Subject: Four-port wafer sorter

Hello,

We are a small firm that builds wafer-handling tools to order, mostly one machine for one fab. Customers ask us for a sorter with four open-cassette ports, a dual-arm robot and a pre-aligner that also reads the wafer's ID from above. We expect about 25 a year. Orders differ in detail, and our own fitters build and repair them.

Every port must take SEMI E1 cassettes of 25 slots for 150 mm wafers (4.76 mm pitch) and 200 mm wafers (6.35 mm pitch, 203.2 mm tall), without changing parts. Operators load standing, so the cassette must sit 800 to 1000 mm above the floor. Each arm is rated for 0.2 kg. A cassette-to-cassette transfer should take no more than 6 s. The aligner must accept wafers lying 8 mm off centre.

It works in a cleanroom with air flowing down from the ceiling, and dirt from the mechanism must not rise to the wafers. Apart from the cassette, a wafer may touch only static-dissipative material. It must stay held on the arm if the power fails.

The bay is 1350 mm wide, 1150 mm deep and 1750 mm high, screen included. The machine is wheeled in and then stands level. Keep it under 250 kg. Fitters lean on the deck, so allow 500 N anywhere along its outer edge.

The site gives 230 V single phase, of which we may draw 800 W, compressed air at 4 to 6 bar and vacuum at -80 kPa. We need an emergency stop within reach at each front corner, and a mains isolator placed to IEC 60204-1.

Regards

## Design

## What the cassettes and the bay demand

The 25 slots of a 200 mm cassette span 24 × 6.35 = 152 mm. Two hands stacked 28.5 mm apart must both serve every slot, so the lift needs 152 + 28.5 + 3 for picking = 184 mm. I take 210.

The tightest place is the 4.76 mm pitch. With 0.675 mm wafers, 4.1 mm stays free for the blade. The heaviest cases are 0.2 kg on a moving blade and 500 N on the deck edge.

## Four ports round one robot

| Choice | Taken | Rejected, at the brief's limits |
|---|---|---|
| Ports | On an arc of 425 mm radius, 45° apart | Straight row: 4 × 248 = 992 mm, outer ports 372 mm off centre, so the robot must also travel |
| Robot mounting | In a well, floor at 621.5 mm | On the deck: cassette seat rises to about 1072 mm |
| Arm | Two 160 mm links, belt-coupled | Slide: 250 mm stroke + 61 mm carriage = a 311 mm rail per hand, just below the wafers |
| Frame | Bolted aluminium sections | Steel rails of the same section: 36 kg against 12.4 kg |

On the arc, the pedestals' inner edges lie at 355 mm radius. There 45° leaves 2 × 355 × tan 22.5° = 294 mm for a 248 mm pedestal. One port faces the front, two its angled corners and one the right; the aligner takes the left.

The well follows from the stack of links. To put the upper blade in slot 1, the first link's underside drops to 775 mm, below the 815 mm deck. In the well, the lowered arms stay 133.5 mm above the robot's flange. The lift can sink 2.5 mm further to its buffers, and 11 mm more until metal meets, so that 120 mm always stay, room for a hand or forearm (ISO 13854). A flange only 120 mm below the lowered arms would leave 106.5 mm there. The low floor takes height from the cables under the robot, but their plugs still pass 8 mm above the lower front rail.

## Reaching straight into a slot

Each shoulder has one motor. A fixed 40-tooth pulley drives 20 teeth at the elbow; a fixed 20-tooth pulley there drives 40 at the wrist. The elbow turns back at twice the shoulder's angle and the hand stays radial. The wafer's centre lies 270 + 320 sin a from the axis: a = 29° reaches 425 mm for 150 mm wafers, 39° reaches 470 mm for 200 mm ones, and the 50° limit gives 515 mm.

The upper hand reaches over the lower by a C-shaped bracket. Its upright stands 110 mm from the blade's centre line, 10 mm clear of a 200 mm wafer.

The blade is 7075 aluminium, 3 mm thick and thinned to 1.5 mm at the fork, with a bonded 0.5 mm skin closing its vacuum grooves. With pads the fork is 2.2 mm thick. It enters with 1.0 mm above and 0.9 mm below. Loaded with 0.2 kg it sags about 1.96/71,000 × [(190³ - 110³)/(3 × 136) + 110³/(3 × 25.3)] = 0.9 mm. It also tilts by 1.96/71,000 × [(190² - 110²)/(2 × 136) + 110²/(2 × 25.3)] = 0.009 rad, or 0.5 mm over the 60 mm from the wafer's centre to the ends of its ribs. With that load the pick rises 3.1 mm, which leaves 0.7 mm to the ribs below and above.

Three 8 mm suction areas at 0.08 MPa hold with 3 × 50 × 0.08 = 12 N. At a friction of 0.2 that is 2.4 N, against 0.2 × 5.6 = 1.1 N when the arm accelerates.

## Force and torque at each axis

| Axis | Needed | Available |
|---|---|---|
| Lift, 500 mm/s | 15 kg (estimate) × 9.81 = 147 N to hold | 0.64 N m × 2π/0.010 m × 0.9 = 362 N; the brake holds 1.3 × 2π/0.010 = 817 N |
| Turn, 240°/s in 0.25 s | 0.2 kg m² (estimate) × 16.8 rad/s² = 3.4 N m | Reducer rated 16 N m; motor 0.5 × 50 = 25 N m |
| Shoulder, 150°/s in 0.15 s | 1.5 kg (estimate) × 5.6 m/s² × 0.32 m = 2.7 N m | Reducer rated 5.4 N m; motor 0.25 × 50 = 12.5 N m |

The lift runs on two size 15 rails with four carriages, screwed to a milled spine. A 16 × 10 ball screw drives it, and rubber buffers end the travel. The turn and shoulder axes use hollow strain wave reducers with frameless motors, so that leads and tubes run up their centres. At 5.4 N m a 40-tooth pulley (31.8 mm pitch radius) pulls its belt with 170 N. The shoulder reducers could peak at 18 N m, which would pull it with 566 N, and even a short peak can make a belt jump a tooth. So the controller holds the shoulders to their rated 5.4 N m, twice the estimated need.

## One nest for two cassettes, one aligner for two wafers

The locating plate has slots for both crossbars, 45 mm apart. The 199 mm under the header clears the small cassette; the tall one stands outside it. A plunger switch under each crossbar tells the size.

The aligner spins the wafer past a line sensor with a 50 mm field between 60 and 112 mm radius; a 200 mm wafer 8 mm off centre reaches 108. Three pins then hold the wafer while the chuck shifts up to 10 mm beneath it.

## Pieces for 25 machines a year

Nothing here justifies moulds or press tools, so parts are cut, folded, milled or turned.

| Family | Material | Process and what it asks |
|---|---|---|
| Base, deck, datum plate | 6061-T6, 10 mm | Laser-cut, drilled, tapped; flat parts |
| Gantry grille | 5052-H32, 6 mm | Laser-cut; flat, slots wider than the sheet is thick |
| Posts, rails, beams | 6063-T6 | Sawn from extrusions; screw ports or cross holes. Special sections, such as the 135° corner posts, need their own dies, still to be priced |
| Panels, doors | DC01 steel, 1.2 mm | Laser-cut, folded, powder coated; open corners |
| Pedestal and aligner covers | 5052-H32, 2 mm | Laser-cut, folded; inner bends of one thickness |
| Spine, links, hands | 6061-T6 | Milled in two or more set-ups; pockets open to one side |
| Pulleys; pivot posts | 6061-T6; 303 stainless | Turned, then milled |
| Windows | Acrylic | Laser-cut; held in slots or by screws |
| Aligner rest pins | Static-dissipative PEEK | Turned |

Motors, reducers, guides, belts, bearings, controller, computer and switchgear are bought. One I/O board design serves the four ports, the valves and the control panel.

The rear rail is the longest. If it alone carries 500 N between its outer M6 screws, 900 mm apart, it sees 500 × 900/4/7590 = 15 MPa.

## Air, vacuum and moving cables

Left open above, the gantry would let a hand reach the moving arms, so a fixed grille closes it. Its 8 mm slots leave 60 % of the opening to the downflow, and lie at least 45 mm above the arms, where ISO 13857 asks for 20 mm. The deck is perforated between the pedestals. A fan under the robot draws air down through the 2 mm gap round the turret. Latching valves keep the suction on when power fails.

Seven leads and tubes, 11.4 mm across together, pass the turning axis through 12 mm bushes. Above it they make a turn and a half, which winds and opens over 340° of travel.

## Building and repair

The base gets its posts, lower rails and electrics. The deck is built aside with well, pedestals and gantry posts, then lowered on. Aligner and robot go in from above on jack screws, which level them to the ports. Doors, panels and gantry follow.

With the grille unscrewed and an arm stretched, both link lids lift off and all four belt idlers are set from above. The arms come off as one head. The rear panel over the switchgear lifts off once two deck screws are out.

## Check against the brief

| Target | Verdict |
|---|---|
| Both cassettes, all slots | Reach met: 470 of 515 mm. Lift stroke 184 of 210 mm: enough for both hands if the lowest 200 mm wafer rests 11 to 31 mm above the seat; to be checked on the cassettes used |
| Seat 800 to 1000 mm | Met: 885 mm |
| 0.2 kg per arm | Met by drives and suction; the 0.7 mm slot clearance and the pivots' tilt are to be tested |
| Transfer in 6 s | About 3 s from axis speeds; to be tested with settling |
| Wafer 8 mm off centre | Met: 10 mm |
| ID read from above | A camera over the wafer sees from 63.5 to 98.5 mm off the chuck's axis; reading the marks of both sizes is to be tested |
| Clean air | To be tested |
| Dissipative contact | Met: blades and chuck have dissipative PEEK pads, and the rest pins are turned from static-dissipative PEEK, since plain acetal insulates |
| Held without power | Met while house vacuum lasts; the buyer must say whether it outlasts a power failure. If not, a vacuum tank with a check valve must be added |
| Bay | Met without the port guards, whose fit is to be tested: 1200 wide; 1007 deep over the isolator, 1044 with the mains cable; 1570 high as the screen is set. But the right port is loaded from the side and the isolator is worked from the back, where the bay leaves at most 150 and 143 mm. We must ask the buyer whether people can get there; if not, port and isolator must move |
| Under 250 kg, wheeled | Estimated 173 to 198 kg without the port guards; to be weighed with them. Three of the four castors carry 3 × 80 = 240 kg; four screw feet then level the machine |
| 500 N on the edge | Rail met: 15 MPa against a yield of about 170 MPa; deck to be tested |
| 800 W | Controller 600, computer and reader 66, screen 25, fans and tower light 10 = 701 W before boards, sensors, guard locks and losses; to be tested |
| Stops, isolator | Stops met: one in each angled door, 703 mm up. Isolator's height met: 700 mm, where IEC 60204-1 asks for 600 to 1900 mm; whether people can get to it is still to be asked, as told under the bay |

One need is still missed and must be met before release (the model doesn't have this change yet):

- The ports have no light curtain, so a hand can reach the moving arms. Besides a risk assessment for each site, each port needs an interlocked guard that stays locked while the robot runs; loading then halts transfers. How the guard opens past a tall cassette, and where its lock sits, has to be worked out. The guards' fit in the bay, and their and the grille's effect on the downflow, must be tested.

design.py (build123d, millimetres) builds the pieces and their assembly, and ends with product, the parts list, where each made piece names the folder of its shop programs. Its other words: bodies: what moves as one, the first standing still; joins: how the copies of a body hold; joints: a tree, each at 0 in the pose drawn; stops: copies that meet at the end of a range; couples: gears, screws, belts and cables; cables: drawn only; order: each copy with the way it comes from, and how far; show: about six seconds of the product at work; yearly: how many are made in a year; spec: the ratings, loads, sizes and flows of such a product; drives: what moves each axis; tools: tool points with their payload. Part 1 of 5:

FILE: design.py
"""Four-port open-cassette wafer sorter with a dual-arm robot and a pre-aligner."""
import math
from collections import defaultdict
from contextlib import contextmanager
from functools import cache
from types import SimpleNamespace

from build123d import *


# ---- Cabinet; the origin lies on the floor under the robot's axis
HALF_W, FRONT, REAR, CORNER_CUT = 600, -620, 360, 345
BASE_Z, DECK_Z, PLATE_T = 90, 815, 10
FRAME_LOW, FRAME_HIGH = BASE_Z + PLATE_T, DECK_Z - PLATE_T
RAIL_W, RAIL_H, RAIL_SIDE, RAIL_WALL, POST_BLEND = 30, 45, 3.5, 7, 15  # the section's inside
SHEET_T, PANEL_SET, PANEL_LIP, PANEL_FLANGE = 1.2, 1.5, 10, 20
PANEL_LOW, PANEL_HIGH, PANEL_HOLE_Y = FRAME_LOW + RAIL_H, FRAME_HIGH - RAIL_H - 1.8, 14
PANEL_GAP, PANEL_PIN_IN, PANEL_SCREW_IN, PANEL_GROMMET = 2, 90, 70, 7.5
END_PANEL_W, END_SCREW_IN = 210, 35  # all that is wired or piped sits on a fixed panel at each end of the back; the bare one between them lifts off
PIVOT_IN, PIVOT_Y, DOOR_GAP, DOOR_OPEN = 15, 9.5, 3, 120
DOOR_BUSH, HINGE_SHOULDER, PANEL_TILT = 8, 10, 4
STOP_Z, STOP_X, CUP_D, CUP_DEEP, CUP_WALL = 703, {1: -109, -1: -141}, 60, 38, 2
LOCK_X, LOCK_Z, EARTH_SOCKET_X = 176, 700, 124
FEET = [(s * x, y) for x, y in ((348, -461), (535, 295)) for s in (-1, 1)]
CASTORS, CASTOR_HOLES = [(s * x, y) for x, y in ((230, -330), (440, 260)) for s in (-1, 1)], 46
VENT_D, VENT_PITCH, FIRST_VENT = 10, 40, (135, -572)  # staggered rows

# ---- Well in which the robot stands
WELL, WELL_REAR, PILLAR, PILLAR_H = 325, 280, 20, 63
PILLAR_CROSS, PILLAR_CROSS_Z = 6.2, (10, 53)
HANGER_H = 183.5  # leaves 120 for a hand or forearm between the arms and the robot's flange, ISO 13854, even where the lift has pressed its buffers until metal meets
DATUM_Z, WALL_T, WALL_FOOT = FRAME_HIGH - HANGER_H, 1.5, 18
JACK_GAP, JACK_SPREAD, JACK_WINDOW = 1, 6.5, 24  # robot, ports and aligner stand on jack screws, by which they are levelled to one another

# ---- Ports; their origin lies on the deck under the wafer's centre, +y toward the robot
REACH, PORT_ANGLES = 425, (-45, 0, 45, 90)
PED_W, PED_FRONT, PED_REAR, PED_T = 248, -157, 70, 2
PED_H, NEST_T = PILLAR_H + PED_T, 5
NEST_PILLARS = [(-100, 49), (100, 49), (0, -138)]
PED_PILLAR_X, PED_PILLAR_Y = 110, PED_FRONT + PED_T + PILLAR / 2
CROSSBARS = (0, -45)  # where the 150 and the 200 mm cassette stand
GUIDE_H, LEAD_IN, LEAD_ANGLE, CROSSBAR_PLAY, WALL_PLAY = 7, 5, 30, 0.3, 0.5  # the guides' sloping tops lead a cassette home from 3 away
COVER_SCREWS = [(-55, -85), (55, -85)]
PORT_SENSORS, PLUNGER_STROKE = [(0, y) for y in CROSSBARS], 1.5  # a plunger switch under each crossbar
BEAM_Y, EYE_Z, EYE_SCREWS, EYE_WAY = 78, (42, 64), [(x, PED_REAR, 50) for x in (-12, 12)], (0, PED_REAR, 28)  # a laser beam rises 3 before the seated wafers, and sees any that has slid out
FAR_EYE = (25, 55)  # a second beam does the same for 200 mm wafers
LOAD_BUTTON, PORT_BOARD, PORT_WAY = (90, -127), (-60, -85), (50, -40)
BOARD_L, BOARD_W, BOARD_T, BOARD_HOLES, BOARD_STAND = 96, 70, 1.6, (88, 62), 10
PLUGS = {"in": (38, 13), "out": (38, -9), "buttons": (12, 28), "drives": (-14, -28), **{f"sensor {k}": (-4 - 13 * k, 28) for k in range(3)}}  # on the board
SLOT_PITCH, FIRST_SLOT, SLOTS, CASSETTE_H, CROSSBAR, RIB_T, CASSETTE_IN, WAFERS = 4.76, 14.5, 25, 143, 12, 1.6, 76.5, 8  # SEMI E1, 150 mm

# ---- Gantry
GANTRY, BEAM, CORNER_FACE, GANTRY_Z, CAP_T, FASCIA_H = 360, 20, 15, 1174, 4, 50
GANTRY_REAR, BOX_X, MAST_X, MAST_W, MAST_D, MAST_PORT, MAST_EXIT = 325, -575, (-360, 320), 80, 40, 26, 16
PANE_T, PANE_SLOT, PANE_DEEP, BEAM_HOLE_Y, BEAM_HOLE_IN = 3, 3.4, 4, 15.5, 7
GUARD_PANE_T, GUARD_PANE_LAP, GUARD_PANE_X, GUARD_PANE_Z = 4, 22, 34, (30, 140, 250)  # a clear pane on the masts' backs shuts the cell
HATCH, HATCH_REAR, GRILLE_T, GRILLE_LAP, GRILLE_SLOT, GRILLE_PITCH = GANTRY - 35, GANTRY_REAR - 92, 6, 12, 8, 12  # the opening above the arms, and the grille that closes it; slots of 8 must lie 20 from what moves, ISO 13857
LAMPS = {"White": -108, "Amber": -63.5, "Red": 63.5, "Green": 108}
BUTTONS_X = [-72 + 34 * k for k in range(5)]
TOWER, TOWER_D, TOWER_FOOT, TOWER_TIER = (-540, 0), 36, 111, 32
ARM_BASE, MONITOR_AT, MONITOR_W, MONITOR_H, MONITOR_T, BEZEL, VESA = (-15, 305), (-165, 150, 1435), 460, 270, 42, 32, 100

# ---- Robot body and lift
LIFT_DOWN, LIFT_UP, THETA_RANGE, HEADING = 60, 150, (120, 460), 230
LIMIT_PAST, OVERRUN = 1, 2.5  # beyond each end of the working stroke the limit switch opens, and then the buffers touch
FLANGE_D, FLANGE_T, FLANGE_BOLTS, JACK_ANGLE, BODY_D, FOOT_T, SHELL_T = 364, 12, 344, 50, 316, 12, 1.5
SPINE_Y, SPINE_T, SPINE_W, SPINE_H = 126, 18, 116, 416
FLANGE_Z = DATUM_Z + JACK_GAP
FOOT_Z = FLANGE_Z - SPINE_H
SPINE_SCREWS, TIE_RODS = [(x, SPINE_Y + 11.5) for x in (-34, -12, 12, 34)], [(-80, -118), (80, -118)]
SPINE_DOWELS, SPINE_DOWEL_IN, SPINE_DOWEL_OUT = [(x, SPINE_Y + SPINE_T / 2) for x in (-50, 50)], 13, 7  # they locate foot and flange, and so both bearings of the screw, from the rails' face
SCREW_FLOAT, HEAD_SINK = 0.5, 6.5  # ball nut and fixed bearing have play in their seats, to be set in line with the rails
GUIDE_X, GUIDE_MID, SCREW_Y, LEAD = 45, FOOT_Z + 201, 108, 10
BIG_GUIDE = SimpleNamespace(length=380, w=15, h=15, waist=11, pitch=60, hole=4.5, head=7.5, sink=5.3, top=28, gap=4.3, wide=34, long=61.4, steel=39.4, bx=26, by=26, m=4, deep=5)
SMALL_GUIDE = SimpleNamespace(length=70, w=12, h=8, waist=10, pitch=25, hole=3.5, head=6, sink=4.5, top=13, gap=3, wide=27, long=34.7, steel=21.7, bx=15, by=20, m=3, deep=3.5)
TABLE_Z, TABLE_T, TABLE_W, CARRIAGE_W, CARRIAGE_T, CARRIAGE_H, BLOCKS_Z = FOOT_Z + 238.5, 15, 144, 130, 16, 136, (-33, -102)
LIFT_BELT = SimpleNamespace(pitch=5, teeth=75, n1=24, n2=24, span=127.5, w=9, land=0.57, back=1.1, groove=1.55, deep=2.16)  # HTD 5M
LIFT_MOTOR_ANGLE, LIFT_BELT_Z, SERVO_HOLES, MOTOR_PLATE_T, MOTOR_PLATE_HOLES = -42, FOOT_Z - 38, 70, 6, (44, 84)
BUFFER_D, BUFFER_H, TOP_BUFFERS, LOW_BUFFERS = 20, 25, [(-60, 84), (60, 84)], [(-45, 90), (45, 90)]  # a pair stops full speed and full thrust in 9.5; metal would meet after 11
FLAG_Z, FLAG_H, FLAG_T, LIMIT_Y, LIMIT_T, LIMIT_HOLES = -68, 24, 2, SPINE_Y + SPINE_T / 2, 5.5, [(9, 0), (18, 0)]
THETA_STOP_R, THETA_STOP_H = 70, 14
LIFT_KEYS = {10: (3, 10, 1.8), 14: (5, 16, 3)}  # DIN 6885, by the shaft: side, length, depth in the shaft
SCREW_KEY_Z, MOTOR_KEY_Z = -50, -17
GUARD_X, GUARD_W, GUARD_H, GUARD_DROP, GUARD_SCREWS = (-30, 158), 56, 34, 40, [(45, 0), (80, 0)]
SOCKET_Y, SOCKET_PITCH, SOCKET_WAY, SOCKET_PCD, SOCKET_H, SOCKET_NOSE, SOCKET_PLUG_L = -85, 40, 20, 32, 28, 30, 68  # angled M23 connectors under the foot, each keyed in its own way
CONNECTORS = {"Sensor": ("signal, 12 poles", 6), "Encoder": ("signal, 17 poles", 9), "Shoulder": ("power, 7 poles and earth, 250 V 10 A", 9),
              "Theta": ("power, 5 poles and earth, 630 V 28 A", 8), "Lift": ("power, 3 poles, earth and brake, 630 V 28 A", 9)}  # the insert, and the diameter of its cable
AIR_WAYS = [(-112, -70), (-112, -88)]
EXHAUST, EXHAUST_PCD, EXHAUST_D = (-78, 5), 72, 38
TIE_ROD, TUBE_BORE, SHELL_ARC, SHELL_GROOVE = 16, 14, 179.5, 3

# ---- Strain wave drives; z = 0 is the seat of the reducer's flange
ARM_DRIVE = SimpleNamespace(od=74, pcd=64, n=8, body=54, depth=26, out_z=19, low=-32.5, bore=14, shaft=18, out_d=45, out_pcd=34, in_d=27, in_pcd=20.5,
                            stator=50, stack=8, air=35, rotor=26, ring=39, plate=10, tube=12)
THETA_DRIVE = SimpleNamespace(od=84, pcd=74, n=12, body=64, depth=28.5, out_z=20, low=-35.5, bore=19, shaft=24, out_d=54, out_pcd=40, in_d=32, in_pcd=25.5,
                              stator=60, stack=10, air=43, rotor=33, ring=49, plate=TABLE_T, tube=17)
RATIO, REDUCER_FLANGE, PILOT = 50, 7, 2.5
ROTOR_DROP, STACK_DROP, RING_DROP, COVER_DROP = 4.5, 6.5, 23.5, 33  # below the input shaft's end
COVER_T, COVER_BOSS, LEAD_WAY, PLUG_L = 5, 14, 7, 38
POWER_LEAD, ENCODER_LEAD, HARNESS_PCD = 4, 3.2, 7.4  # screened ETFE leads of 3 x 0.5 and 5 x 0.08 mm2; two of each and two tubes lie round the mapper's lead, 11.4 across
DOWEL, DOWEL_L = 3, 8

# ---- Turret and arms
TURRET_D, TURRET_WALL, TURRET_SEAT, TURRET_PLATE, TURRET_LID_T, TURRET_STAND = 176, 5, 170, 10, 3, 12
SHOULDER_Y, LINK, BIG_R, SMALL_R, LINK_WALL, LID_T = 45, 160, 40, 36, 3, 3
LINK_Z, LINK_H, LINK_FLOOR, FOREARM_H, FOREARM_FLOOR, LINK_GAP = 828, 35, 9, 31, 5, 2
FOREARM_Z = LINK_Z + LINK_H + LID_T + LINK_GAP
HAND_Z = FOREARM_Z + FOREARM_H + LID_T + LINK_GAP
HEAD_Z = LINK_Z + PILOT - ARM_DRIVE.out_z
TURRET_Z = TABLE_Z + THETA_DRIVE.out_z - PILOT
TURRET_H = HEAD_Z + TURRET_STAND - TURRET_Z
ARM_BELT = SimpleNamespace(**{**vars(LIFT_BELT), "teeth": 95, "n1": 40, "n2": 20, "span": LINK})  # goes on 3.4 slack, which its two idlers take up
FOLD, ARM_RANGE = 360 / ARM_BELT.n1, (-42, 50)  # the arms stand one tooth back from square
BELT_RISE, TEETH_H, SLEEVE_D, SLEEVE_H, SLEEVE_PILOT, SLEEVE_PCD = 10, 10, 38, 21, 24, 32
POST_D, POST_BORE, POST_FOOT, POST_PCD, POST_SEAT, PIVOT_BEARING = 12, 8, 28, 20, 2, (12, 21, 5)
FLATS, FLATS_PLAY, NUT_H, NUT_ROOM, PRELOAD = 10.5, 0.06, 3, 3.5, 0.02
SPACER_BORE, SPACER_D, SPACER_L, SPACER_EDGE = POST_D + 0.1, 14.5, SLEEVE_H + 2 - 2 * PIVOT_BEARING[2] - PRELOAD, 0.2
SET_ANGLES = (200, 270)  # of the two set screws in a hub; the second bears on a shoulder shaft's flat, and takes out its play
PIVOT_SEAT = PIVOT_BEARING[1] - 0.015  # N7
IDLERS, IDLER_TEETH, IDLER_BAND, IDLER_BEARING, ECCENTRIC = [(120, -16), (120, 16)], 18, 5, (10, 19, 5), 2  # inside the loop, so that no belt bends backward
LID_POSTS, LID_POST_D, LID_BOSS_X = [(x, y) for x in (45, 88) for y in (-16, 16)], 8, 148
ELBOW_SEAM, WRIST_SEAM, SEAM_GAP = 125.5, 66, 0.3  # a collar stays round the sleeve; the lid beside it comes off with the arm built
ARM_STOP_R, PULLEY_PIN_R, ARM_STOP_ANGLE, ARM_STOP_H = 26, 24, 63.5, 7  # stops 2 degrees beyond the range
WRIST_R, HAND_H, HAND_W, HAND_FRONT, HAND_REAR = 24, 15, 38, 80, -15
BRACKET_Y, BRACKET_T, BRACKET_FOOT, BRIDGE_T = 77, 12, 13, 13.5
BLADE_T, FORK_T, SKIN_T, BLADE_PITCH, WAFER_X, CLAMP_H = 3, 1.5, 0.5, 28.5, 270, 18.5
BLADE_SCREWS, CLAMP_CROSS, CLAMP_CROSS_Z, CLAMP_PORT_Z, VACUUM_X = [(x, y) for x in (28, 68) for y in (-12, 12)], (-5, 15), 12, 6, 8
SUCTION, BLADE_DOWELS = [(WAFER_X - 40, 0), (WAFER_X + 22, -29), (WAFER_X + 22, 29)], [(20, 6), (75, 6)]
PAD_D, PAD_T, PAD_SEAT = 12, 0.5, 0.3

# ---- Aligner
ALIGN_Z, ALIGN_T, ALIGN_X, ALIGN_HALF, ALIGN_TRAVEL, CHUCK_Z = DECK_Z + PILLAR_H, 10, (-110, 70), 123, 10, 52
ALIGN_PILLARS = [(x, s * (ALIGN_HALF - PED_T - PILLAR / 2)) for x in (-96, 56) for s in (-1, 1)]
REST_PINS, EDGE_SENSOR_SCREWS, STAND, STAND_D, READER_Z = [(20, -52), (20, 52), (-56, 0)], [(0, 76), (0, 106)], (-53, -112), 20, 78
THROAT, LENS, COLLAR_D, COLLAR_H = 112, (-28, -STAND[1]), 32, 14  # a 200 mm wafer may spin 10 off centre; the lens stands midway between the marks of both sizes
SHIFT_RAIL_Y, SHIFT_SCREW, SHIFT_MOTOR_X, SLIDE_X, WEB_Y, SLIDE_FOOT = 45, (80, -42), -38, (-60, 20), (40, 50), -122
RAISE_RAIL_Z, RAISE_SCREW_X, SPINDLE_Z, SLIDE_T, LUG_T = -62, -41, -40, 8, 6
NEMA14, NEMA17, NUT_HOLES, REST_D = 26, 31, 14, 10

# ---- Electrics
GEAR_Y, GEAR_W, GEAR_H, GEAR_T, DIN_Z, DIN_L, GEAR_BOARDS = 205, 700, 460, 2, 450, 640, [(-30, 270), (-160, 270)]  # the switchgear faces the rear panel
GEAR_WAY_X, GEAR_WAY_Z, GEAR_WAY_D, GEAR_FOOT, GEAR_SIDE = 265, 210, 50, 32, 20
GUSSET_L, GUSSET_H, GUSSET_TOP, GUSSET_FOOT, GUSSET_TIES, GUSSET_FEET = 135, 450, 30, 55, [(7.5, z) for z in (40, 235, 430)], [(18, y) for y in (70, 120)]  # one braces each end of the plate
DIN_UNITS = {"Earth terminals": (-280, 66, 60, 50), "Fuse block": (-195, 77, 70, 60), "Power supply": (-110, 60, 125, 115), "Safety relay": (-35, 45, 100, 115),
             "Contactor 1": (80, 45, 80, 85), "Contactor 2": (25, 45, 80, 85), "Main contactor": (137, 45, 80, 85), "Standby supply": (182, 22.5, 90, 60),
             "Mains filter": (230, 50, 90, 70), "Circuit breaker": (285, 36, 85, 70)}  # x, width, height, depth
FLOOR_UNITS = {"Robot controller": (410, 20, 220, 320, 260), "Computer": (-420, 60, 200, 240, 90), "Valve manifold": (-400, -200, 120, 70, 40)}  # x, y, sizes
SOCKETS = {"Robot controller": 8, "Computer": 6}
MAIN_EARTH, DECK_EARTH, STUD_X, STUD_Z, STRAP_Y = (-310, 290), (-552, 200), (-200, 185, -200, -185, -200, -300), 215, 48  # a stud on each of the six sides, and amid each end panel
SWITCH_X, SWITCH_SCREWS, SWITCH_Z, ACTUATOR_STUDS, WAY_D, MAST_EXIT_D = 125, [(-21, 39), (21, 39)], (60, 85), (-26, 26), 24, 20
FAN_Z, FAN_HOLES, ISOLATOR_Z, GLAND_Z, BULKHEADS = 600, 105, 700, 330, [(-25, 250), (25, 250)]  # on the end panels; IEC 60204-1 wants the isolator 600 above the floor or more

# ---- Standard sizes
PITCH = {3: 0.5, 4: 0.7, 5: 0.8, 6: 1, 8: 1.25, 10: 1.5, 16: 2}
CLEARANCE = {3: 3.4, 4: 4.5, 5: 5.5, 6: 6.6, 8: 9}
CAP_HEAD = {3: 5.5, 4: 7, 5: 8.5, 6: 10, 8: 13, 10: 16}
UP, DOWN, EAST, WEST, NORTH, SOUTH = (0, 0, 1), (0, 0, -1), (1, 0, 0), (-1, 0, 0), (0, 1, 0), (0, -1, 0)
ON_BASE = (Align.CENTER, Align.CENTER, Align.MIN)
TAN = math.tan(math.radians(22.5))


# ================================================================ Features

def ring(d, count, start=0):
    return [(d / 2 * math.cos(math.radians(start + 360 * k / count)), d / 2 * math.sin(math.radians(start + 360 * k / count))) for k in range(count)]


def square(dx, dy=None, about=(0, 0)):
    return [(about[0] + i * dx / 2, about[1] + j * (dy or dx) / 2) for i in (-1, 1) for j in (-1, 1)]


def level(spots, z):
    return [(x, y, z) for x, y in spots]


def jacks(pillars):
    """A jack screw stands on each side of a pillar's hold-down screw."""
    return [(x + s * JACK_SPREAD, y + s * JACK_SPREAD) for x, y in pillars for s in (-1, 1)]


def radial_pair(r, z):
    """Where two set screws enter a hub, and their ways."""
    return [((x, y, z), (-x, -y, 0)) for angle in SET_ANGLES for x, y in ring(2 * r, 1, angle)]


def seen(frame, spots):
    """Spots of a frame, in the plan of the product."""
    return [tuple((frame * Pos(x, y)).position)[:2] for x, y in spots]


def aim(point, way):
    """The place of a screw or drill that goes in at point along way."""
    return Plane(point, z_dir=-Vector(way)).location


def octagon(apothem, rear):
    side = apothem * TAN
    return [(-apothem, rear), (-apothem, -side), (-side, -apothem), (side, -apothem), (apothem, -side), (apothem, rear)]


def profile(points, edge=0.5):
    """Half the section (radius, z) of a round piece, anticlockwise, with its square outer corners chamfered."""
    corners = []
    for a, b, c in zip(points[-1:] + points[:-1], points, points[1:] + points[:1]):
        before, after = Vector(b) - Vector(a), Vector(c) - Vector(b)
        size = min(edge, before.length / 2.5, after.length / 2.5)
        if size and b[0] > 0 and before.normalized().cross(after.normalized()).Z > 0.99:
            corners += [Vector(b) - before.normalized() * size, Vector(b) + after.normalized() * size]
        else:
            corners.append(Vector(b))
    return Face(Wire.make_polygon([(p.X, 0, p.Y) for p in corners]))


def hole(points, way, d, depth, sink=0, thread=0, pitch=0, blind=False, reamed=False):
    """Holes from points along way. sink: a 90 degree countersink of that diameter. A blind thread or reamed hole has its pilot beyond it."""
    mouth = [(sink / 2, 0), (d / 2, (d - sink) / 2)] if sink else [(d / 2, 0)]
    core, beyond = ((d - pitch) / 2, 2.5 * pitch) if thread else (d / 2 - 0.1, 0.6)
    end = [(core, -depth), (core, -depth - beyond), (0, -depth - beyond - 0.6 * core)] if blind and (thread or reamed) else [(0, -depth - 0.3 * d * blind)]
    cutter = Solid.revolve(profile([(0, 0), *mouth, (d / 2, -depth), *end], 0), 360, Axis.Z)
    with Locations(*[aim(p, way) for p in points]):
        add(cutter, mode=Mode.SUBTRACT)


def clear(m, points, way, depth, sunk=False):
    hole(points, way, CLEARANCE[m], depth, sink=2.24 * m * sunk)


def tap(m, points, way, depth, blind=True, pitch=None):
    hole(points, way, m, depth, thread=m, pitch=pitch or PITCH[m], blind=blind)


def seat(d, points, way, depth):
    """A bore with a flat floor and a lead-in."""
    hole(points, way, d, depth, sink=d + min(1, depth), reamed=True)


def dowel_holes(points, way, depth, d=DOWEL, blind=True):
    hole(points, way, d, depth, sink=d + 0.6, blind=blind, reamed=True)


def flats(low, high):
    """Two flats on a pivot's shaft, across y."""
    for s in (-1, 1):
        block((-POST_D / 2, POST_D / 2), (s * (FLATS - FLATS_PLAY) / 2, s * POST_D), (low, high), Mode.SUBTRACT)


def flatted_bore(low, high):
    """Opens a hub's bore to fit a shaft with two flats."""
    with BuildSketch(Plane.XY.offset(low)) as bore:
        Circle(POST_D / 2 + 0.01)
        Rectangle(2 * POST_D, FLATS, mode=Mode.INTERSECT)
    extrude(bore.sketch, amount=high - low, mode=Mode.SUBTRACT)


def sloping(outline, high, angle):
    """The top of a guide, which narrows all round."""
    extrude(outline, amount=high, taper=angle)


def fold(start, end, out, up, t, leg):
    """A flange on the edge start to end of a sheet's outer face, bent toward up with an inner radius of t; it stands 2 t further out."""
    start, out, up = Vector(start), Vector(out), Vector(up)
    spot = lambda a, b: start + out * a + up * b
    arc = lambda r: Edge.make_three_point_arc(spot(0, 2 * t - r), spot(r * 0.5 ** 0.5, 2 * t - r * 0.5 ** 0.5), spot(r, 2 * t))
    legs = Wire.make_polygon([spot(2 * t, 2 * t), spot(2 * t, leg), spot(t, leg), spot(t, 2 * t)], close=False)
    section = Face(Wire([arc(2 * t), *legs.edges(), arc(t), Edge.make_line(spot(0, 0), spot(0, t))]))
    extrude(section, amount=(Vector(end) - start).length, dir=(Vector(end) - start).normalized())


def block(x, y, z, mode=Mode.ADD):
    """A box between the limits x, y and z."""
    with Locations((min(x), min(y), min(z))):
        Box(*(abs(b - a) for a, b in (x, y, z)), align=Align.MIN, mode=mode)


def pulley_r(belt, count):
    return count * belt.pitch / (2 * math.pi) - belt.land


def grooves(belt, count, z, high, phase=0):
    """The round-bottomed grooves of a toothed pulley."""
    with BuildSketch(Plane.XY.offset(z)) as gaps:
        with PolarLocations(pulley_r(belt, count) - belt.deep + 2 * belt.groove, count, phase * 360 / count):
            SlotOverall(4 * belt.groove, 2 * belt.groove)
    extrude(gaps.sketch, amount=high, mode=Mode.SUBTRACT)


# ================================================================ Layout worked out from the sizes

OUTLINE = [(-HALF_W, REAR), (-HALF_W, FRONT + CORNER_CUT), (CORNER_CUT - HALF_W, FRONT), (HALF_W - CORNER_CUT, FRONT), (HALF_W, FRONT + CORNER_CUT), (HALF_W, REAR)]


def facets(corners):
    """For each side of an outline: its frame (x along it, y inward) and its length."""
    return [(Pos((a[0] + b[0]) / 2, (a[1] + b[1]) / 2) * Rot(Z=math.degrees(math.atan2(b[1] - a[1], b[0] - a[0]))), math.dist(a, b)) for a, b in zip(corners, corners[1:] + corners[:1])]


SIDES = list(zip(("Side", "Door", "Front", "Door", "Side", "Rear"), facets(OUTLINE)))
DOORS = {1: ("left", SIDES[1][1][0]), -1: ("right", SIDES[3][1][0])}
SWITCHES = [frame * Pos(-side * SWITCH_X, 0, FRAME_LOW) for side, (_, frame) in DOORS.items()]
RAIL_L = {kind: length - 2 * RAIL_W for kind, (_, length) in SIDES}
BACK, END_X = SIDES[-1][1][0], RAIL_L["Rear"] / 2 - PANEL_GAP - END_PANEL_W / 2
END_PANELS = {"Mains": -END_X, "Air": END_X}
BAY = {**RAIL_L, "Rear": 2 * END_X - END_PANEL_W, "End": END_PANEL_W + 2 * PANEL_GAP}  # the length that a panel fills
RAIL_SCREWS = {"Side": (-200, 200), "Door": (-175, 175), "Front": (-175, 175), "Rear": (-450, -150, 150, 450)}
PLATE_SCREWS = [p for kind, (frame, _) in SIDES for p in seen(frame, [(x, RAIL_W / 2) for x in RAIL_SCREWS[kind]])]
CORNER_POSTS = [Pos(*p) * Rot(Z=45 * k - 67.5) for k, p in enumerate(OUTLINE[1:5])]
REAR_POSTS = [(s * (HALF_W - RAIL_W / 2), REAR - RAIL_W / 2) for s in (-1, 1)]
POST_PORT = RAIL_W / 2 / math.cos(math.radians(22.5))
POST_SCREWS = [p for frame in CORNER_POSTS for p in seen(frame, [(0, POST_PORT)])] + REAR_POSTS
PORTS = [Rot(Z=a) * Pos(0, -REACH, DECK_Z) for a in PORT_ANGLES]
WELL_SIDES = list(zip(("Side", "Front", "Front", "Front", "Side", "Rear"), facets(octagon(WELL, WELL_REAR))))
WALL_L = {kind: length - 2 for kind, (_, length) in WELL_SIDES}
HANGERS = [Rot(Z=a) * Pos(0, -WELL - 13) for a in (-90, *PORT_ANGLES)] + [Pos(x, WELL_REAR + 13) for x in (-200, 200)]
HANGER_SCREWS = [p for frame in HANGERS for p in seen(frame, [(0, 0)])]
GANTRY_SIDE = GANTRY * TAN
GANTRY_CORNERS = [Pos(*p) * Rot(Z=45 * k - 67.5) for k, p in enumerate(octagon(GANTRY, GANTRY_REAR)[1:5])]
GANTRY_PORT = BEAM / 2 / math.cos(math.radians(22.5))
PORT_BEAM = 2 * (GANTRY_SIDE - CORNER_FACE)
GANTRY_POSTS = [(BOX_X + BEAM / 2, BEAM / 2 - GANTRY_SIDE), (BOX_X + BEAM / 2, GANTRY_REAR - BEAM / 2), (GANTRY - BEAM / 2, (PORT_BEAM + BEAM) / 2)]
GANTRY_SCREWS = [p for frame in GANTRY_CORNERS for p in seen(frame, [(0, GANTRY_PORT)])] + GANTRY_POSTS
MASTS = [(x, GANTRY_REAR - MAST_D / 2) for x in MAST_X]
MAST_SCREWS = [(x + s * MAST_PORT, y) for x, y in MASTS for s in (-1, 1)]
MAST_H = GANTRY_Z - MAST_W - DECK_Z
BEAM_L = {"Port": PORT_BEAM, "Panel": -GANTRY - BOX_X - BEAM, "Side": GANTRY_REAR + GANTRY_SIDE - 2 * BEAM,
          "Rear": MAST_X[0] - MAST_W / 2 - BOX_X - BEAM, "Return": GANTRY_REAR - MAST_D - PORT_BEAM / 2 - BEAM, "Mast": MAST_X[1] - MAST_X[0] - MAST_W}
PORT_HEADERS = [Rot(Z=a) * Pos(0, -GANTRY) for a in PORT_ANGLES]
PANEL_HEADER = Pos(-GANTRY - BEAM_L["Panel"] / 2, -GANTRY_SIDE)
SIDE_HEADER = Pos(BOX_X, (GANTRY_REAR - GANTRY_SIDE) / 2) * Rot(Z=-90)
REAR_HEADER = Pos(BOX_X + BEAM + BEAM_L["Rear"] / 2, GANTRY_REAR) * Rot(Z=180)
RETURN_HEADER = Pos(GANTRY, GANTRY_REAR - MAST_D - BEAM_L["Return"] / 2) * Rot(Z=90)
MAST_HEADER = Pos(sum(MAST_X) / 2, GANTRY_REAR) * Rot(Z=180)
HEADERS = [*[("Port", frame) for frame in PORT_HEADERS], ("Panel", PANEL_HEADER), ("Side", SIDE_HEADER)]
LINTELS, SILLS = [("Rear", REAR_HEADER), ("Return", RETURN_HEADER)], [("Panel", PANEL_HEADER), ("Return", RETURN_HEADER), ("Mast", MAST_HEADER)]
GUARD_PANE_SCREWS = [(s * ((MAST_X[1] - MAST_X[0]) / 2 - GUARD_PANE_X), -GUARD_PANE_T, z) for s in (-1, 1) for z in GUARD_PANE_Z]
FASCIA_Z = GANTRY_Z - BEAM - FASCIA_H / 2
GRILLE_SCREWS = [p for frame, length in facets(octagon(HATCH + GRILLE_LAP / 2, HATCH_REAR + GRILLE_LAP / 2)) for p in seen(frame, [(s * 0.3 * length, 0) for s in (-1, 1)])]
ARM_SCREWS = [(ARM_BASE[0] + x, ARM_BASE[1]) for x in (-38, 38)]
MONITOR_WAY = (ARM_BASE[0] + 10, ARM_BASE[1] - 42)
ALIGNER, ALIGN_WAY = Pos(-REACH, 0, ALIGN_Z), (-REACH + 20, 170)
READER = ALIGNER * Pos(*STAND, READER_Z)
BELT_LINE = Pos(0, SCREW_Y) * Rot(Z=LIFT_MOTOR_ANGLE)
LIFT_MOTOR = BELT_LINE * Pos(LIFT_BELT.span, 0)
CARRIAGE_Y = SPINE_Y - BIG_GUIDE.top
TABLE_SCREWS = [(x, CARRIAGE_Y - CARRIAGE_T / 2) for x in (-40, -26, 26, 40)]
NUT_SCREWS = [(x, y + SCREW_Y) for x, y in ring(38, 4, 45)]
SUPPORT_SCREWS = [(x, y + SCREW_Y) for x, y in ring(44, 4, 45)]
FLAG_SCREWS = [(-CARRIAGE_W / 2, CARRIAGE_Y - CARRIAGE_T / 2, FLAG_Z + s * FLAG_H / 4) for s in (-1, 1)]
LIMITS = [Plane((-SPINE_W / 2, LIMIT_Y, TABLE_Z - TABLE_T + FLAG_Z + s * (FLAG_H / 2 + stroke + LIMIT_PAST)), x_dir=(0, 0, s), z_dir=WEST).location for s, stroke in ((-1, LIFT_DOWN), (1, LIFT_UP))]
ROBOT_WAYS = {use: ((k - (len(CONNECTORS) - 1) / 2) * SOCKET_PITCH, SOCKET_Y) for k, use in enumerate(CONNECTORS)}
SOCKET_SCREWS = ring(SOCKET_PCD, 4, 45)
SHOULDERS = [(0, -SHOULDER_Y), (0, SHOULDER_Y)]
TURRET_STANDS = [(-62, 0), (62, 0)]
FLANGE_JACKS, FLANGE_DOWELS = ring(FLANGE_BOLTS, 3, JACK_ANGLE), ring(FLANGE_BOLTS, 2, JACK_ANGLE - 30)
FLANGE_SCREWS = [p for s in (-1, 1) for p in ring(FLANGE_BOLTS, 3, JACK_ANGLE + 6 * s)]
THETA_STOP = ring(2 * THETA_STOP_R, 1, sum(THETA_RANGE) / 2 - 180)[0]
ARM_STOPS = [ring(2 * ARM_STOP_R, 1, s * ARM_STOP_ANGLE)[0] for s in (-1, 1)]
PULLEY_PINS = {s: ring(2 * PULLEY_PIN_R, 1, s * (90 - sum(ARM_RANGE) / 2))[0] for s in (-1, 1)}  # amid each arm's swing
IDLER_SCREWS = [(x - ECCENTRIC, y) for x, y in IDLERS]
SLEEVE_DOWEL = (SLEEVE_PCD / 2, 0)
GEAR = Pos(0, GEAR_Y) * Rot(Z=180)
GUSSETS = [Pos(x, GEAR_Y - GEAR_SIDE, FRAME_LOW) for x in (-GEAR_W / 2 - GEAR_T, GEAR_W / 2)]


def beam_holes(kind):
    return [(s * (BEAM_L[kind] / 2 - BEAM_HOLE_IN), BEAM_HOLE_Y) for s in (-1, 1)]


def panel_holes(kind, inset):
    return [(s * (BAY[kind] / 2 - inset), PANEL_HOLE_Y) for s in (-1, 1)]


def panel_screws(kind):
    """Along the rail of one side; the rear one has the end panels' too."""
    ends = [(at + x, y) for at in END_PANELS.values() for x, y in panel_holes("End", END_SCREW_IN)]
    return panel_holes(kind, PANEL_SCREW_IN) + ends * (kind == "Rear")


def door_pins(side):
    """The pivot of a door, and the pin that it shuts against."""
    return [(side * (RAIL_L["Door"] / 2 - PIVOT_IN), PIVOT_Y), (-side * (RAIL_L["Door"] / 2 - 50), PANEL_SET + PANEL_FLANGE + 2.5)]


def wall_screws(kind):
    return [(s * (WALL_L[kind] / 2 - 40), 9) for s in (-1, 1)]


def unit_screws(name):
    x, y, dx, dy, _ = FLOOR_UNITS[name]
    return square(dx + 16, dy - 30, (x, y))


def guide_holes(guide):
    count = int((guide.length - 12) // guide.pitch) + 1
    return [(k - (count - 1) / 2) * guide.pitch for k in range(count)]


def lid_bosses():
    return [(LID_BOSS_X, s * (BIG_R + (SMALL_R - BIG_R) * LID_BOSS_X / LINK - 4.5)) for s in (-1, 1)]


def lid_screws():
    return LID_POSTS + lid_bosses()


def pitch_r(belt, count):
    return pulley_r(belt, count) + belt.land


def belt_wheels(belt, idlers):
    """The wheels under the upper half of a belt, from the one on +x, and the angles on them at which it arrives and leaves."""
    wheels = [(Vector(belt.span, 0), pitch_r(belt, belt.n2)), *[(Vector(p), pitch_r(belt, IDLER_TEETH)) for p in idlers if p[1] > 0], (Vector(0, 0), pitch_r(belt, belt.n1))]
    return wheels, [0, *[math.atan2((b - a).Y, (b - a).X) % math.tau - math.acos((ra - rb) / (b - a).length) for (a, ra), (b, rb) in zip(wheels, wheels[1:])], math.pi]


def idler_turn():
    """How the upper idler stands when its grooves take the belt's teeth."""
    ((a, ra), (b, rb), _), (_, wrap, *_) = belt_wheels(ARM_BELT, IDLERS)
    return math.degrees(wrap - (ra * wrap + math.sqrt((b - a).length ** 2 - (ra - rb) ** 2)) / rb)


def output_dowel(drive):
    return ring(drive.out_pcd, 1, 180 / drive.n)


def lead_radius(drive):
    """The motor's leads run in a channel of the housing's wall, 5 clear of the encoder's ring."""
    return drive.stator / 2 + 3


def encoder_way(drive):
    return 0, drive.tube / 2 + 14


GUSSET_SCREWS = [p for at in GUSSETS for p in seen(at, GUSSET_FEET)]
GEAR_SCREWS = [(x, GEAR_Y + 18) for x in (-300, -95, 95, 300)]
DIN_SCREWS = [(x, 0, DIN_Z) for x in (-310, 0, 310)]
PANEL_SCREWS = [p for kind, (frame, _) in SIDES if kind != "Door" for p in seen(frame, panel_screws(kind))]
STRAPS = [(frame, x) for (_, (frame, _)), x in zip(SIDES, STUD_X)] + [(BACK, x) for x in END_PANELS.values()]
BASE_EARTHS = [MAIN_EARTH, DECK_EARTH, *[p for frame, x in STRAPS for p in seen(frame, [(x, STRAP_Y)])]]
SHELL_SCREWS = ring(BODY_D + 2 * SHELL_T, 6, 30)
SLIDE_STOP = SMALL_GUIDE.long / 2 + ALIGN_TRAVEL + 2.2
TUCK = PANE_DEEP - 0.4
HEADER_PANE = (-FASCIA_H / 2 - PANE_DEEP, FASCIA_H / 2 + TUCK)
WINDOW_H = GANTRY_Z - 2 * BEAM - FASCIA_H - DECK_Z + TUCK
SILL_H = BEAM - PANE_DEEP
STRIP_L = FASCIA_Z + HEADER_PANE[0] - DECK_Z
THREAD_L = SPINE_H - 9.5
BRIDGE_Z = HAND_H + BLADE_PITCH + SKIN_T + BLADE_T + CLAMP_H - BRIDGE_T
BRIDGE_SCREWS, BRIDGE_DOWELS = ([(s * x, BRACKET_Y - BRACKET_T / 2) for s in (-1, 1)] for x in (17, 8))
BRACKET_SCREWS = [(SHIFT_MOTOR_X + SLIDE_T / 2, SHIFT_SCREW[0] + y) for y in (-11, 11)]
SHIFT_STOPS = [(s * SLIDE_STOP, SHIFT_RAIL_Y - 10) for s in (-1, 1)]
RAISE_STOPS = [(-10, WEB_Y[0], RAISE_RAIL_Z + s * SLIDE_STOP) for s in (-1, 1)]
LUG_SCREWS = [(sum(WEB_Y) / 2, SHIFT_SCREW[1] + z) for z in (-8, 8)]
CHUCK_LOW = SPINDLE_Z + 12
READER_SCREWS = [(12, LENS[1] + y, 12) for y in (-12, 12)]


# ================================================================ Cabinet

def make_base_plate():
    with BuildPart() as plate:
        with BuildSketch():
            Polygon(*OUTLINE, align=None)
            fillet(vertices(), 2)
            for y, across, rows in ((-90, 25, 3), (-415, 17, 2)):  # lets the downflow out
                with Locations((0, y)):
                    with GridLocations(22, 130, across, rows):
                        SlotOverall(118, 11, rotation=90, mode=Mode.SUBTRACT)
        extrude(amount=PLATE_T)
        clear(8, level(POST_SCREWS, 0), UP, PLATE_T, sunk=True)
        clear(6, level(PLATE_SCREWS, 0), UP, PLATE_T, sunk=True)
        hole(level(FEET, PLATE_T), DOWN, 16.5, PLATE_T)
        tap(6, level([p for c in CASTORS for p in square(CASTOR_HOLES, about=c)], PLATE_T), DOWN, PLATE_T, blind=False)
        tap(5, level(GEAR_SCREWS + GUSSET_SCREWS + BASE_EARTHS + [p for name in FLOOR_UNITS for p in unit_screws(name)] + [p for at in SWITCHES for p in seen(at, SWITCH_SCREWS)], PLATE_T), DOWN, PLATE_T, blind=False)
    return plate.part


def deck_vents():
    """The perforation between the pedestals and behind the last one."""
    def free(x, y):
        local = [(x * math.cos(a) + y * math.sin(a), x * math.sin(a) - y * math.cos(a)) for a in map(math.radians, PORT_ANGLES)]
        inside = abs(x) < HALF_W - 45 and FRONT + 45 < y < REAR - 80 and abs(x) - y < HALF_W - CORNER_CUT - FRONT - 64
        outside = max(out for _, out in local) > GANTRY + 14 and (x > -GANTRY or y < -GANTRY_SIDE - 14)
        return inside and outside and not any(abs(across) < PED_W / 2 + 9 and out > 0 for across, out in local)
    grid = [(s * (FIRST_VENT[0] + i * VENT_PITCH / 2), FIRST_VENT[1] + j * VENT_PITCH / 2) for s in (-1, 1) for i in range(22) for j in range(i % 2, 44, 2)]
    return [p for p in grid if free(*p)]


def make_deck():
    ported = lambda spots: [p for port in PORTS for p in seen(port, spots)]
    with BuildPart() as deck:
        with BuildSketch():
            Polygon(*OUTLINE, align=None)
            Polygon(*octagon(WELL, WELL_REAR), align=None, mode=Mode.SUBTRACT)
            fillet(vertices(), 2)
            with Locations((-REACH - 15, 30)):  # the aligner's slides hang through
                RectangleRounded(125, 130, 8, mode=Mode.SUBTRACT)
            with Locations(*deck_vents()):
                Circle(VENT_D / 2, mode=Mode.SUBTRACT)
            with Locations(*ported([PORT_WAY]), *MASTS, ALIGN_WAY):  # cable ways
                Circle(WAY_D / 2, mode=Mode.SUBTRACT)
        extrude(amount=PLATE_T)
        clear(8, level(POST_SCREWS, PLATE_T), DOWN, PLATE_T, sunk=True)
        clear(6, level(PLATE_SCREWS, PLATE_T), DOWN, PLATE_T, sunk=True)
        clear(5, level(HANGER_SCREWS + PANEL_SCREWS, PLATE_T), DOWN, PLATE_T, sunk=True)
        tap(5, [(*DECK_EARTH, 0)], UP, PLATE_T, blind=False)
        clear(5, level(ported(NEST_PILLARS + [(s * PED_PILLAR_X, PED_PILLAR_Y) for s in (-1, 1)]) + seen(ALIGNER, ALIGN_PILLARS), 0), UP, PLATE_T, sunk=True)
        clear(4, level(GANTRY_SCREWS, 0), UP, PLATE_T, sunk=True)
        clear(8, level(MAST_SCREWS, 0), UP, PLATE_T, sunk=True)
        tap(3, level(ported(square(*BOARD_HOLES, PORT_BOARD)) + [p for kind, frame in SILLS for p in seen(frame, beam_holes(kind))], PLATE_T), DOWN, PLATE_T, blind=False)
    return deck.part


def corner_section(face, depth, port, blend=0, voids=()):
    """A 135 degree post with its outer corner at the origin, a screw port, and a slot in each flank."""
    with BuildSketch() as wing:
        Polygon((0, 0), (face, 0), (face, depth), (depth * TAN, depth), align=None)
        fillet(vertices().group_by(Axis.X)[-1], 1)
        with Locations((face, depth / 2)):
            Rectangle(0.4 * depth, PANE_SLOT, mode=Mode.SUBTRACT)
        for x, y, dx, dy in voids:
            with Locations((x, y)):
                RectangleRounded(dx, dy, 1.5, mode=Mode.SUBTRACT)
    with BuildSketch() as section:
        add(wing.sketch, rotation=22.5)
        mirror(about=Plane.YZ)
        if blend:
            fillet(vertices().sort_by(Axis.Y)[0], blend)
        with Locations((0, depth / 2 / math.cos(math.radians(22.5)))):
            Circle(port / 2, mode=Mode.SUBTRACT)
    return section.sketch


def tap_ends(m, spots, length, depth):
    """Threads in the screw ports at both ends of a profile."""
    tap(m, level(spots, 0), UP, depth, blind=False)
    tap(m, level(spots, length), DOWN, depth, blind=False)


def make_corner_post():
    with BuildPart() as post:
        extrude(corner_section(RAIL_W, RAIL_W, 6.8, POST_BLEND, [(18, 6.5, 18, 7), (21, 23.5, 12, 7)]), amount=FRAME_HIGH - FRAME_LOW, dir=UP)
        tap_ends(8, [(0, POST_PORT)], FRAME_HIGH - FRAME_LOW, 20)
    return post.part


def make_rear_post():
    with BuildPart() as post:
        with BuildSketch():
            RectangleRounded(RAIL_W, RAIL_W, 2)
            with GridLocations(17, 17, 2, 2):
                RectangleRounded(8, 8, 1.5, mode=Mode.SUBTRACT)
            Circle(3.4, mode=Mode.SUBTRACT)
        extrude(amount=FRAME_HIGH - FRAME_LOW)
        tap_ends(8, [(0, 0)], FRAME_HIGH - FRAME_LOW, 20)
    return post.part


def rail(kind):
    """Upper and lower rails are alike: one wall is screwed to a plate, the other takes the panel."""
    with BuildPart() as bar:
        with BuildSketch(Plane.YZ):
            with Locations((RAIL_W / 2, RAIL_H / 2)):
                RectangleRounded(RAIL_W, RAIL_H, 1.5)
                RectangleRounded(RAIL_W - 2 * RAIL_SIDE, RAIL_H - 2 * RAIL_WALL, 2, mode=Mode.SUBTRACT)
        extrude(amount=RAIL_L[kind] / 2, both=True)
        tap(6, [(x, RAIL_W / 2, 0) for x in RAIL_SCREWS[kind]], UP, RAIL_WALL, blind=False)
        if kind == "Door":
            pivots, stops = zip(door_pins(1), door_pins(-1))
            tap(5, level(pivots, RAIL_H), DOWN, RAIL_WALL, blind=False)
            hole(level(stops, RAIL_H), DOWN, 5, RAIL_WALL + 2)
        else:
            hole(level(panel_holes(kind, PANEL_PIN_IN), RAIL_H), DOWN, 5, RAIL_WALL)
            clear(5, level(panel_screws(kind), 0), UP, RAIL_WALL)
            tap(5, level(panel_screws(kind), RAIL_H), DOWN, RAIL_WALL, blind=False)
    return bar.part


def make_front_rail():
    return rail("Front")


def make_door_rail():
    return rail("Door")


def make_side_rail():
    return rail("Side")


def make_rear_rail():
    return rail("Rear")


def tray(width, height):
    """A panel with its face on y = 0 and its foot on z = 0, folded inward all round."""
    x, bend = width / 2 - 2 * SHEET_T, 2 * SHEET_T
    block((-x, x), (0, SHEET_T), (bend, height - bend))
    for s in (-1, 1):
        fold((s * x, 0, bend + 1), (s * x, 0, height - bend - 1), (s, 0, 0), NORTH, SHEET_T, PANEL_LIP)
    for z, out in ((bend, DOWN), (height - bend, UP)):
        fold((1 - x, 0, z), (x - 1, 0, z), out, NORTH, SHEET_T, PANEL_FLANGE)


def fixed_panel(kind):
    """Stands on two pins; the tips of two screws from the deck hold its top. With those out it tilts forward and lifts off."""
    tray(BAY[kind] - 2 * PANEL_GAP, PANEL_HIGH - PANEL_LOW)
    hole([(x, y - PANEL_SET, 0) for x, y in panel_holes(kind, PANEL_PIN_IN)], UP, 5.8, SHEET_T)
    hole([(x, y - PANEL_SET, PANEL_HIGH - PANEL_LOW) for x, y in panel_holes(kind, PANEL_SCREW_IN)], DOWN, PANEL_GROMMET, SHEET_T)


def make_front_panel():
    with BuildPart() as panel:
        fixed_panel("Front")
    return panel.part


def make_side_panel():
    with BuildPart() as panel:
        fixed_panel("Side")
    return panel.part


def make_rear_panel():  # over the switchgear
    with BuildPart() as panel:
        fixed_panel("Rear")
    return panel.part


def on_panel(spots):
    return [(x, 0, z - PANEL_LOW) for x, z in spots]

def end_panel():
    """Its foot is screwed to the lower rail from inside, and it stays in place. Its grille is for the fan, or for the air that the fan draws."""
    tray(END_PANEL_W, PANEL_HIGH - PANEL_LOW)
    with BuildSketch(Plane.XZ) as grille:
        with Locations((0, FAN_Z - PANEL_LOW)):
            with GridLocations(10, 1, 10, 1):
                SlotOverall(92, 6, rotation=90)
    extrude(grille.sketch, amount=-SHEET_T, mode=Mode.SUBTRACT)
    hole([(x, y - PANEL_SET, 0) for x, y in panel_holes("End", END_SCREW_IN)], UP, 5.8, SHEET_T)
    hole([(x, y - PANEL_SET, PANEL_HIGH - PANEL_LOW) for x, y in panel_holes("End", END_SCREW_IN)], DOWN, PANEL_GROMMET, SHEET_T)


def make_mains_panel():
    with BuildPart() as panel:
        end_panel()
        clear(4, on_panel(square(FAN_HOLES, about=(0, FAN_Z))), NORTH, SHEET_T)
        hole(on_panel([(0, ISOLATOR_Z)]), NORTH, 22.3, SHEET_T)
        hole(on_panel([(0, GLAND_Z)]), NORTH, 16.2, SHEET_T)
    return panel.part


def make_air_panel():
    with BuildPart() as panel:
        end_panel()
        hole(on_panel(BULKHEADS), NORTH, 16.2, SHEET_T)
    return panel.part


def door(side):
    low, height = PANEL_LOW + 1, PANEL_HIGH - PANEL_LOW - 1
    x, y = door_pins(side)[0]
    with BuildPart() as leaf:
        tray(RAIL_L["Door"] - 2 * DOOR_GAP, height)
        hole([(x, y - PANEL_SET, 0)], UP, DOOR_BUSH, SHEET_T)
        hole([(x, y - PANEL_SET, height)], DOWN, DOOR_BUSH, SHEET_T)
        hole([(STOP_X[side], 0, STOP_Z - low)], NORTH, CUP_D, SHEET_T)
        hole([(at, 0, LOCK_Z - low) for at in ([-LOCK_X] if side > 0 else [LOCK_X, EARTH_SOCKET_X])], NORTH, 16.2, SHEET_T)
    return leaf.part


def make_left_door():
    return door(1)


def make_right_door():
    return door(-1)


def make_stop_cup():
    r, floor = CUP_D / 2, -CUP_DEEP
    with BuildPart() as cup:
        revolve(profile([(11.15, floor - CUP_WALL), (r + CUP_WALL, floor - CUP_WALL), (r + CUP_WALL, 0), (r, 0), (r, floor), (11.15, floor)], 0.3), Axis.Z)  # 22.3: IEC 60947-5-1
    return cup.part


# ================================================================ Well and ports

def make_datum_plate():
    vents = [(x, y) for i in range(-6, 7) for j in range(-7, 3) if math.hypot(x := 40 * i, y := 40 * j) > FLANGE_D / 2 + 14 and abs(x) - y < 410]  # none lies over the switchgear or the controller
    with BuildPart() as plate:
        with BuildSketch():
            Polygon(*octagon(WELL + 24, WELL_REAR + 24), align=None)
            fillet(vertices(), 5)
            Circle(BODY_D / 2 + 6, mode=Mode.SUBTRACT)
            with Locations(MASTS[1]):  # lets the cables up to the mast
                Circle(16, mode=Mode.SUBTRACT)
            with Locations(*vents):
                Circle(VENT_D / 2, mode=Mode.SUBTRACT)
        extrude(amount=PLATE_T)
        clear(5, level(HANGER_SCREWS, 0), UP, PLATE_T, sunk=True)
        tap(6, level(FLANGE_SCREWS, PLATE_T), DOWN, PLATE_T, blind=False)
        dowel_holes(level(FLANGE_DOWELS, PLATE_T), DOWN, PLATE_T, 6, blind=False)
        tap(4, level([p for kind, (frame, _) in WELL_SIDES for p in seen(frame, wall_screws(kind))], PLATE_T), DOWN, PLATE_T, blind=False)
    return plate.part


def square_bar(length):
    Box(PILLAR, PILLAR, length, align=ON_BASE)
    tap(5, [(0, 0, 0)], UP, 12)
    tap(5, [(0, 0, length)], DOWN, 12)


def make_hanger():  # hangs the datum plate from the deck
    with BuildPart() as hanger:
        square_bar(HANGER_H)
    return hanger.part


def make_pillar():  # carries pedestals and aligner
    with BuildPart() as pillar:
        square_bar(PILLAR_H - JACK_GAP)
        tap(3, [(PILLAR_CROSS, -PILLAR / 2, z) for z in PILLAR_CROSS_Z], NORTH, PILLAR, blind=False)
    return pillar.part


def well_wall(kind):
    x, bend = WALL_L[kind] / 2, 2 * WALL_T
    with BuildPart() as wall:
        block((-x, x), (-WALL_T, 0), (bend, HANGER_H - 1))
        fold((20 - x, -WALL_T, bend), (x - 20, -WALL_T, bend), DOWN, NORTH, WALL_T, WALL_FOOT)
        clear(4, level(wall_screws(kind), 0), UP, WALL_T)
    return wall.part


def make_front_well_wall():
    return well_wall("Front")


def make_side_well_wall():
    return well_wall("Side")


def make_rear_well_wall():
    return well_wall("Rear")


def make_pedestal_cover():
    x, y = PED_W / 2 - 2 * PED_T, PED_REAR - 2 * PED_T
    with BuildPart() as cover:
        block((-x, x), (PED_FRONT, y), (PILLAR_H, PED_H))
        for s in (-1, 1):
            fold((s * x, PED_FRONT, PED_H), (s * x, y - 1, PED_H), (s, 0, 0), DOWN, PED_T, PED_H - 0.5)
        fold((1 - x, y, PED_H), (x - 1, y, PED_H), NORTH, DOWN, PED_T, PED_H - 0.5)
        hole(level(NEST_PILLARS, PED_H), DOWN, JACK_WINDOW, PED_T)
        clear(4, level(COVER_SCREWS, PED_H), DOWN, PED_T)
        clear(8, level(PORT_SENSORS + [FAR_EYE], PED_H), DOWN, PED_T)
        clear(3, EYE_SCREWS, SOUTH, PED_T)
        hole([EYE_WAY], SOUTH, PANEL_GROMMET, PED_T)
        hole([(*LOAD_BUTTON, PED_H)], DOWN, 16.2, PED_T)
    return cover.part


def front_screws():
    return [(s * (PED_PILLAR_X + PILLAR_CROSS), PED_FRONT, z) for s in (-1, 1) for z in PILLAR_CROSS_Z]


def make_pedestal_front():
    with BuildPart() as front:
        with BuildSketch(Plane.XZ.offset(-PED_FRONT)):
            with Locations((0, PILLAR_H / 2)):
                RectangleRounded(PED_W - 2 * PED_T - 0.6, PILLAR_H - 1, 2)
        extrude(amount=-PED_T)
        clear(3, front_screws(), NORTH, PED_T)
    return front.part


def make_locating_plate():
    slot, side = CROSSBAR / 2 + CROSSBAR_PLAY, CASSETTE_IN - WALL_PLAY
    front, back = CROSSBARS
    guides = [((-35, 35), y) for y in ((front + slot, front + slot + 10), (back + slot, front - slot), (back - slot - 10, back - slot))]  # between them lie the crossbars of SEMI E1 cassettes
    guides += [((s * 48, s * side), (32, 66)) for s in (-1, 1)]  # inside the walls of the 150 mm cassette; the feet of one that is turned round stand high on them
    guides += [((s * 89, s * 101.5), (29, 39)) for s in (-1, 1)]  # inside the walls of the 200 mm one
    guides += [((s * 26, s * 56), (back - 94, back - 78)) for s in (-1, 1)]  # between its feet
    with BuildPart() as plate:
        with BuildSketch():
            Polygon((-68, -152), (68, -152), (68, 28), (115, 28), (115, 68), (-115, 68), (-115, 28), (-68, 28), align=None)
            fillet(vertices(), 7)
        extrude(amount=NEST_T)
        with BuildSketch() as outlines:
            for x, y in guides:
                with Locations((sum(x) / 2, sum(y) / 2)):
                    RectangleRounded(abs(x[1] - x[0]), y[1] - y[0], 4)
        extrude(outlines.sketch, amount=NEST_T + GUIDE_H - LEAD_IN)
        sloping(Pos(0, 0, NEST_T + GUIDE_H - LEAD_IN) * outlines.sketch, LEAD_IN, LEAD_ANGLE)
        clear(5, level(NEST_PILLARS, NEST_T), DOWN, NEST_T, sunk=True)
        tap(4, level(jacks(NEST_PILLARS) + COVER_SCREWS, 0), UP, NEST_T, blind=False)
        tap(8, level(PORT_SENSORS + [FAR_EYE], 0), UP, NEST_T, blind=False, pitch=1)
    return plate.part


def make_io_board():
    with BuildPart() as board:
        with BuildSketch():
            Rectangle(BOARD_L, BOARD_W)
            with Locations(*square(*BOARD_HOLES)):
                Circle(1.6, mode=Mode.SUBTRACT)
        extrude(amount=BOARD_T)
    return board.part


# ================================================================ Gantry

def make_gantry_corner():
    with BuildPart() as post:
        extrude(corner_section(CORNER_FACE, BEAM, 3.3), amount=GANTRY_Z - DECK_Z, dir=UP)
        tap_ends(4, [(0, GANTRY_PORT)], GANTRY_Z - DECK_Z, 14)
    return post.part


def make_gantry_post():
    with BuildPart() as post:
        with BuildSketch():
            RectangleRounded(BEAM, BEAM, 1)
            with PolarLocations(BEAM / 2, 3, 90, 270):  # slots for the panes
                Rectangle(2 * PANE_DEEP, PANE_SLOT, mode=Mode.SUBTRACT)
            Circle(1.65, mode=Mode.SUBTRACT)
        extrude(amount=GANTRY_Z - DECK_Z)
        tap_ends(4, [(0, 0)], GANTRY_Z - DECK_Z, 14)
    return post.part


def beam(kind):
    with BuildPart() as bar:
        with BuildSketch(Plane.YZ):
            with Locations((BEAM / 2, BEAM / 2)):
                RectangleRounded(BEAM, BEAM, 1)
                with Locations((-2, 0)):
                    RectangleRounded(9, 6, 1.5, mode=Mode.SUBTRACT)
                with GridLocations(1, BEAM, 1, 2):
                    Rectangle(PANE_SLOT, 2 * PANE_DEEP, mode=Mode.SUBTRACT)
        extrude(amount=BEAM_L[kind] / 2, both=True)
        clear(3, level(beam_holes(kind), 0), UP, BEAM, sunk=True)
    return bar.part


def make_port_beam():
    return beam("Port")


def make_panel_beam():
    return beam("Panel")


def make_side_beam():
    return beam("Side")


def make_rear_beam():
    return beam("Rear")


def make_return_beam():
    return beam("Return")


def make_mast_beam():
    return beam("Mast")


def mast_section():
    with BuildSketch() as section:
        RectangleRounded(MAST_W, MAST_D, 2)
        RectangleRounded(28, 30, 3, mode=Mode.SUBTRACT)  # cable duct
        with GridLocations(2 * MAST_PORT + 2, 22, 2, 2):
            RectangleRounded(18, 8, 2, mode=Mode.SUBTRACT)
        with GridLocations(2 * MAST_PORT, MAST_D, 2, 2):  # the mouths of four T-slots
            Rectangle(8, 12, mode=Mode.SUBTRACT)
        with GridLocations(1, MAST_D, 1, 2):
            Rectangle(8, 6, mode=Mode.SUBTRACT)
        with GridLocations(2 * MAST_PORT, 1, 2, 1):
            Circle(3.4, mode=Mode.SUBTRACT)
    return section.sketch


def make_mast():
    with BuildPart() as mast:
        extrude(mast_section(), amount=MAST_H)
        tap_ends(8, [(-MAST_PORT, 0), (MAST_PORT, 0)], MAST_H, 24)
        hole([(0, -MAST_D / 2, MAST_H - MAST_EXIT)], NORTH, MAST_EXIT_D, 6)  # the cables leave the duct
        tap(4, [(s * GUARD_PANE_X, MAST_D / 2, z) for s in (-1, 1) for z in GUARD_PANE_Z], SOUTH, 6, blind=False)  # for the rear window, on either side
    return mast.part


def make_cross_beam():
    with BuildPart() as bar:
        with BuildSketch(Plane.YZ.offset(MAST_X[0] - MAST_W / 2)):
            add(mast_section(), rotation=90)
        extrude(amount=MAST_X[1] - MAST_X[0] + MAST_W)
        clear(8, [(x, 0, MAST_W / 2) for x, _ in MAST_SCREWS], DOWN, MAST_W)
        tap(6, [(x, 0, MAST_W / 2) for x, _ in ARM_SCREWS], DOWN, 20)
    return bar.part
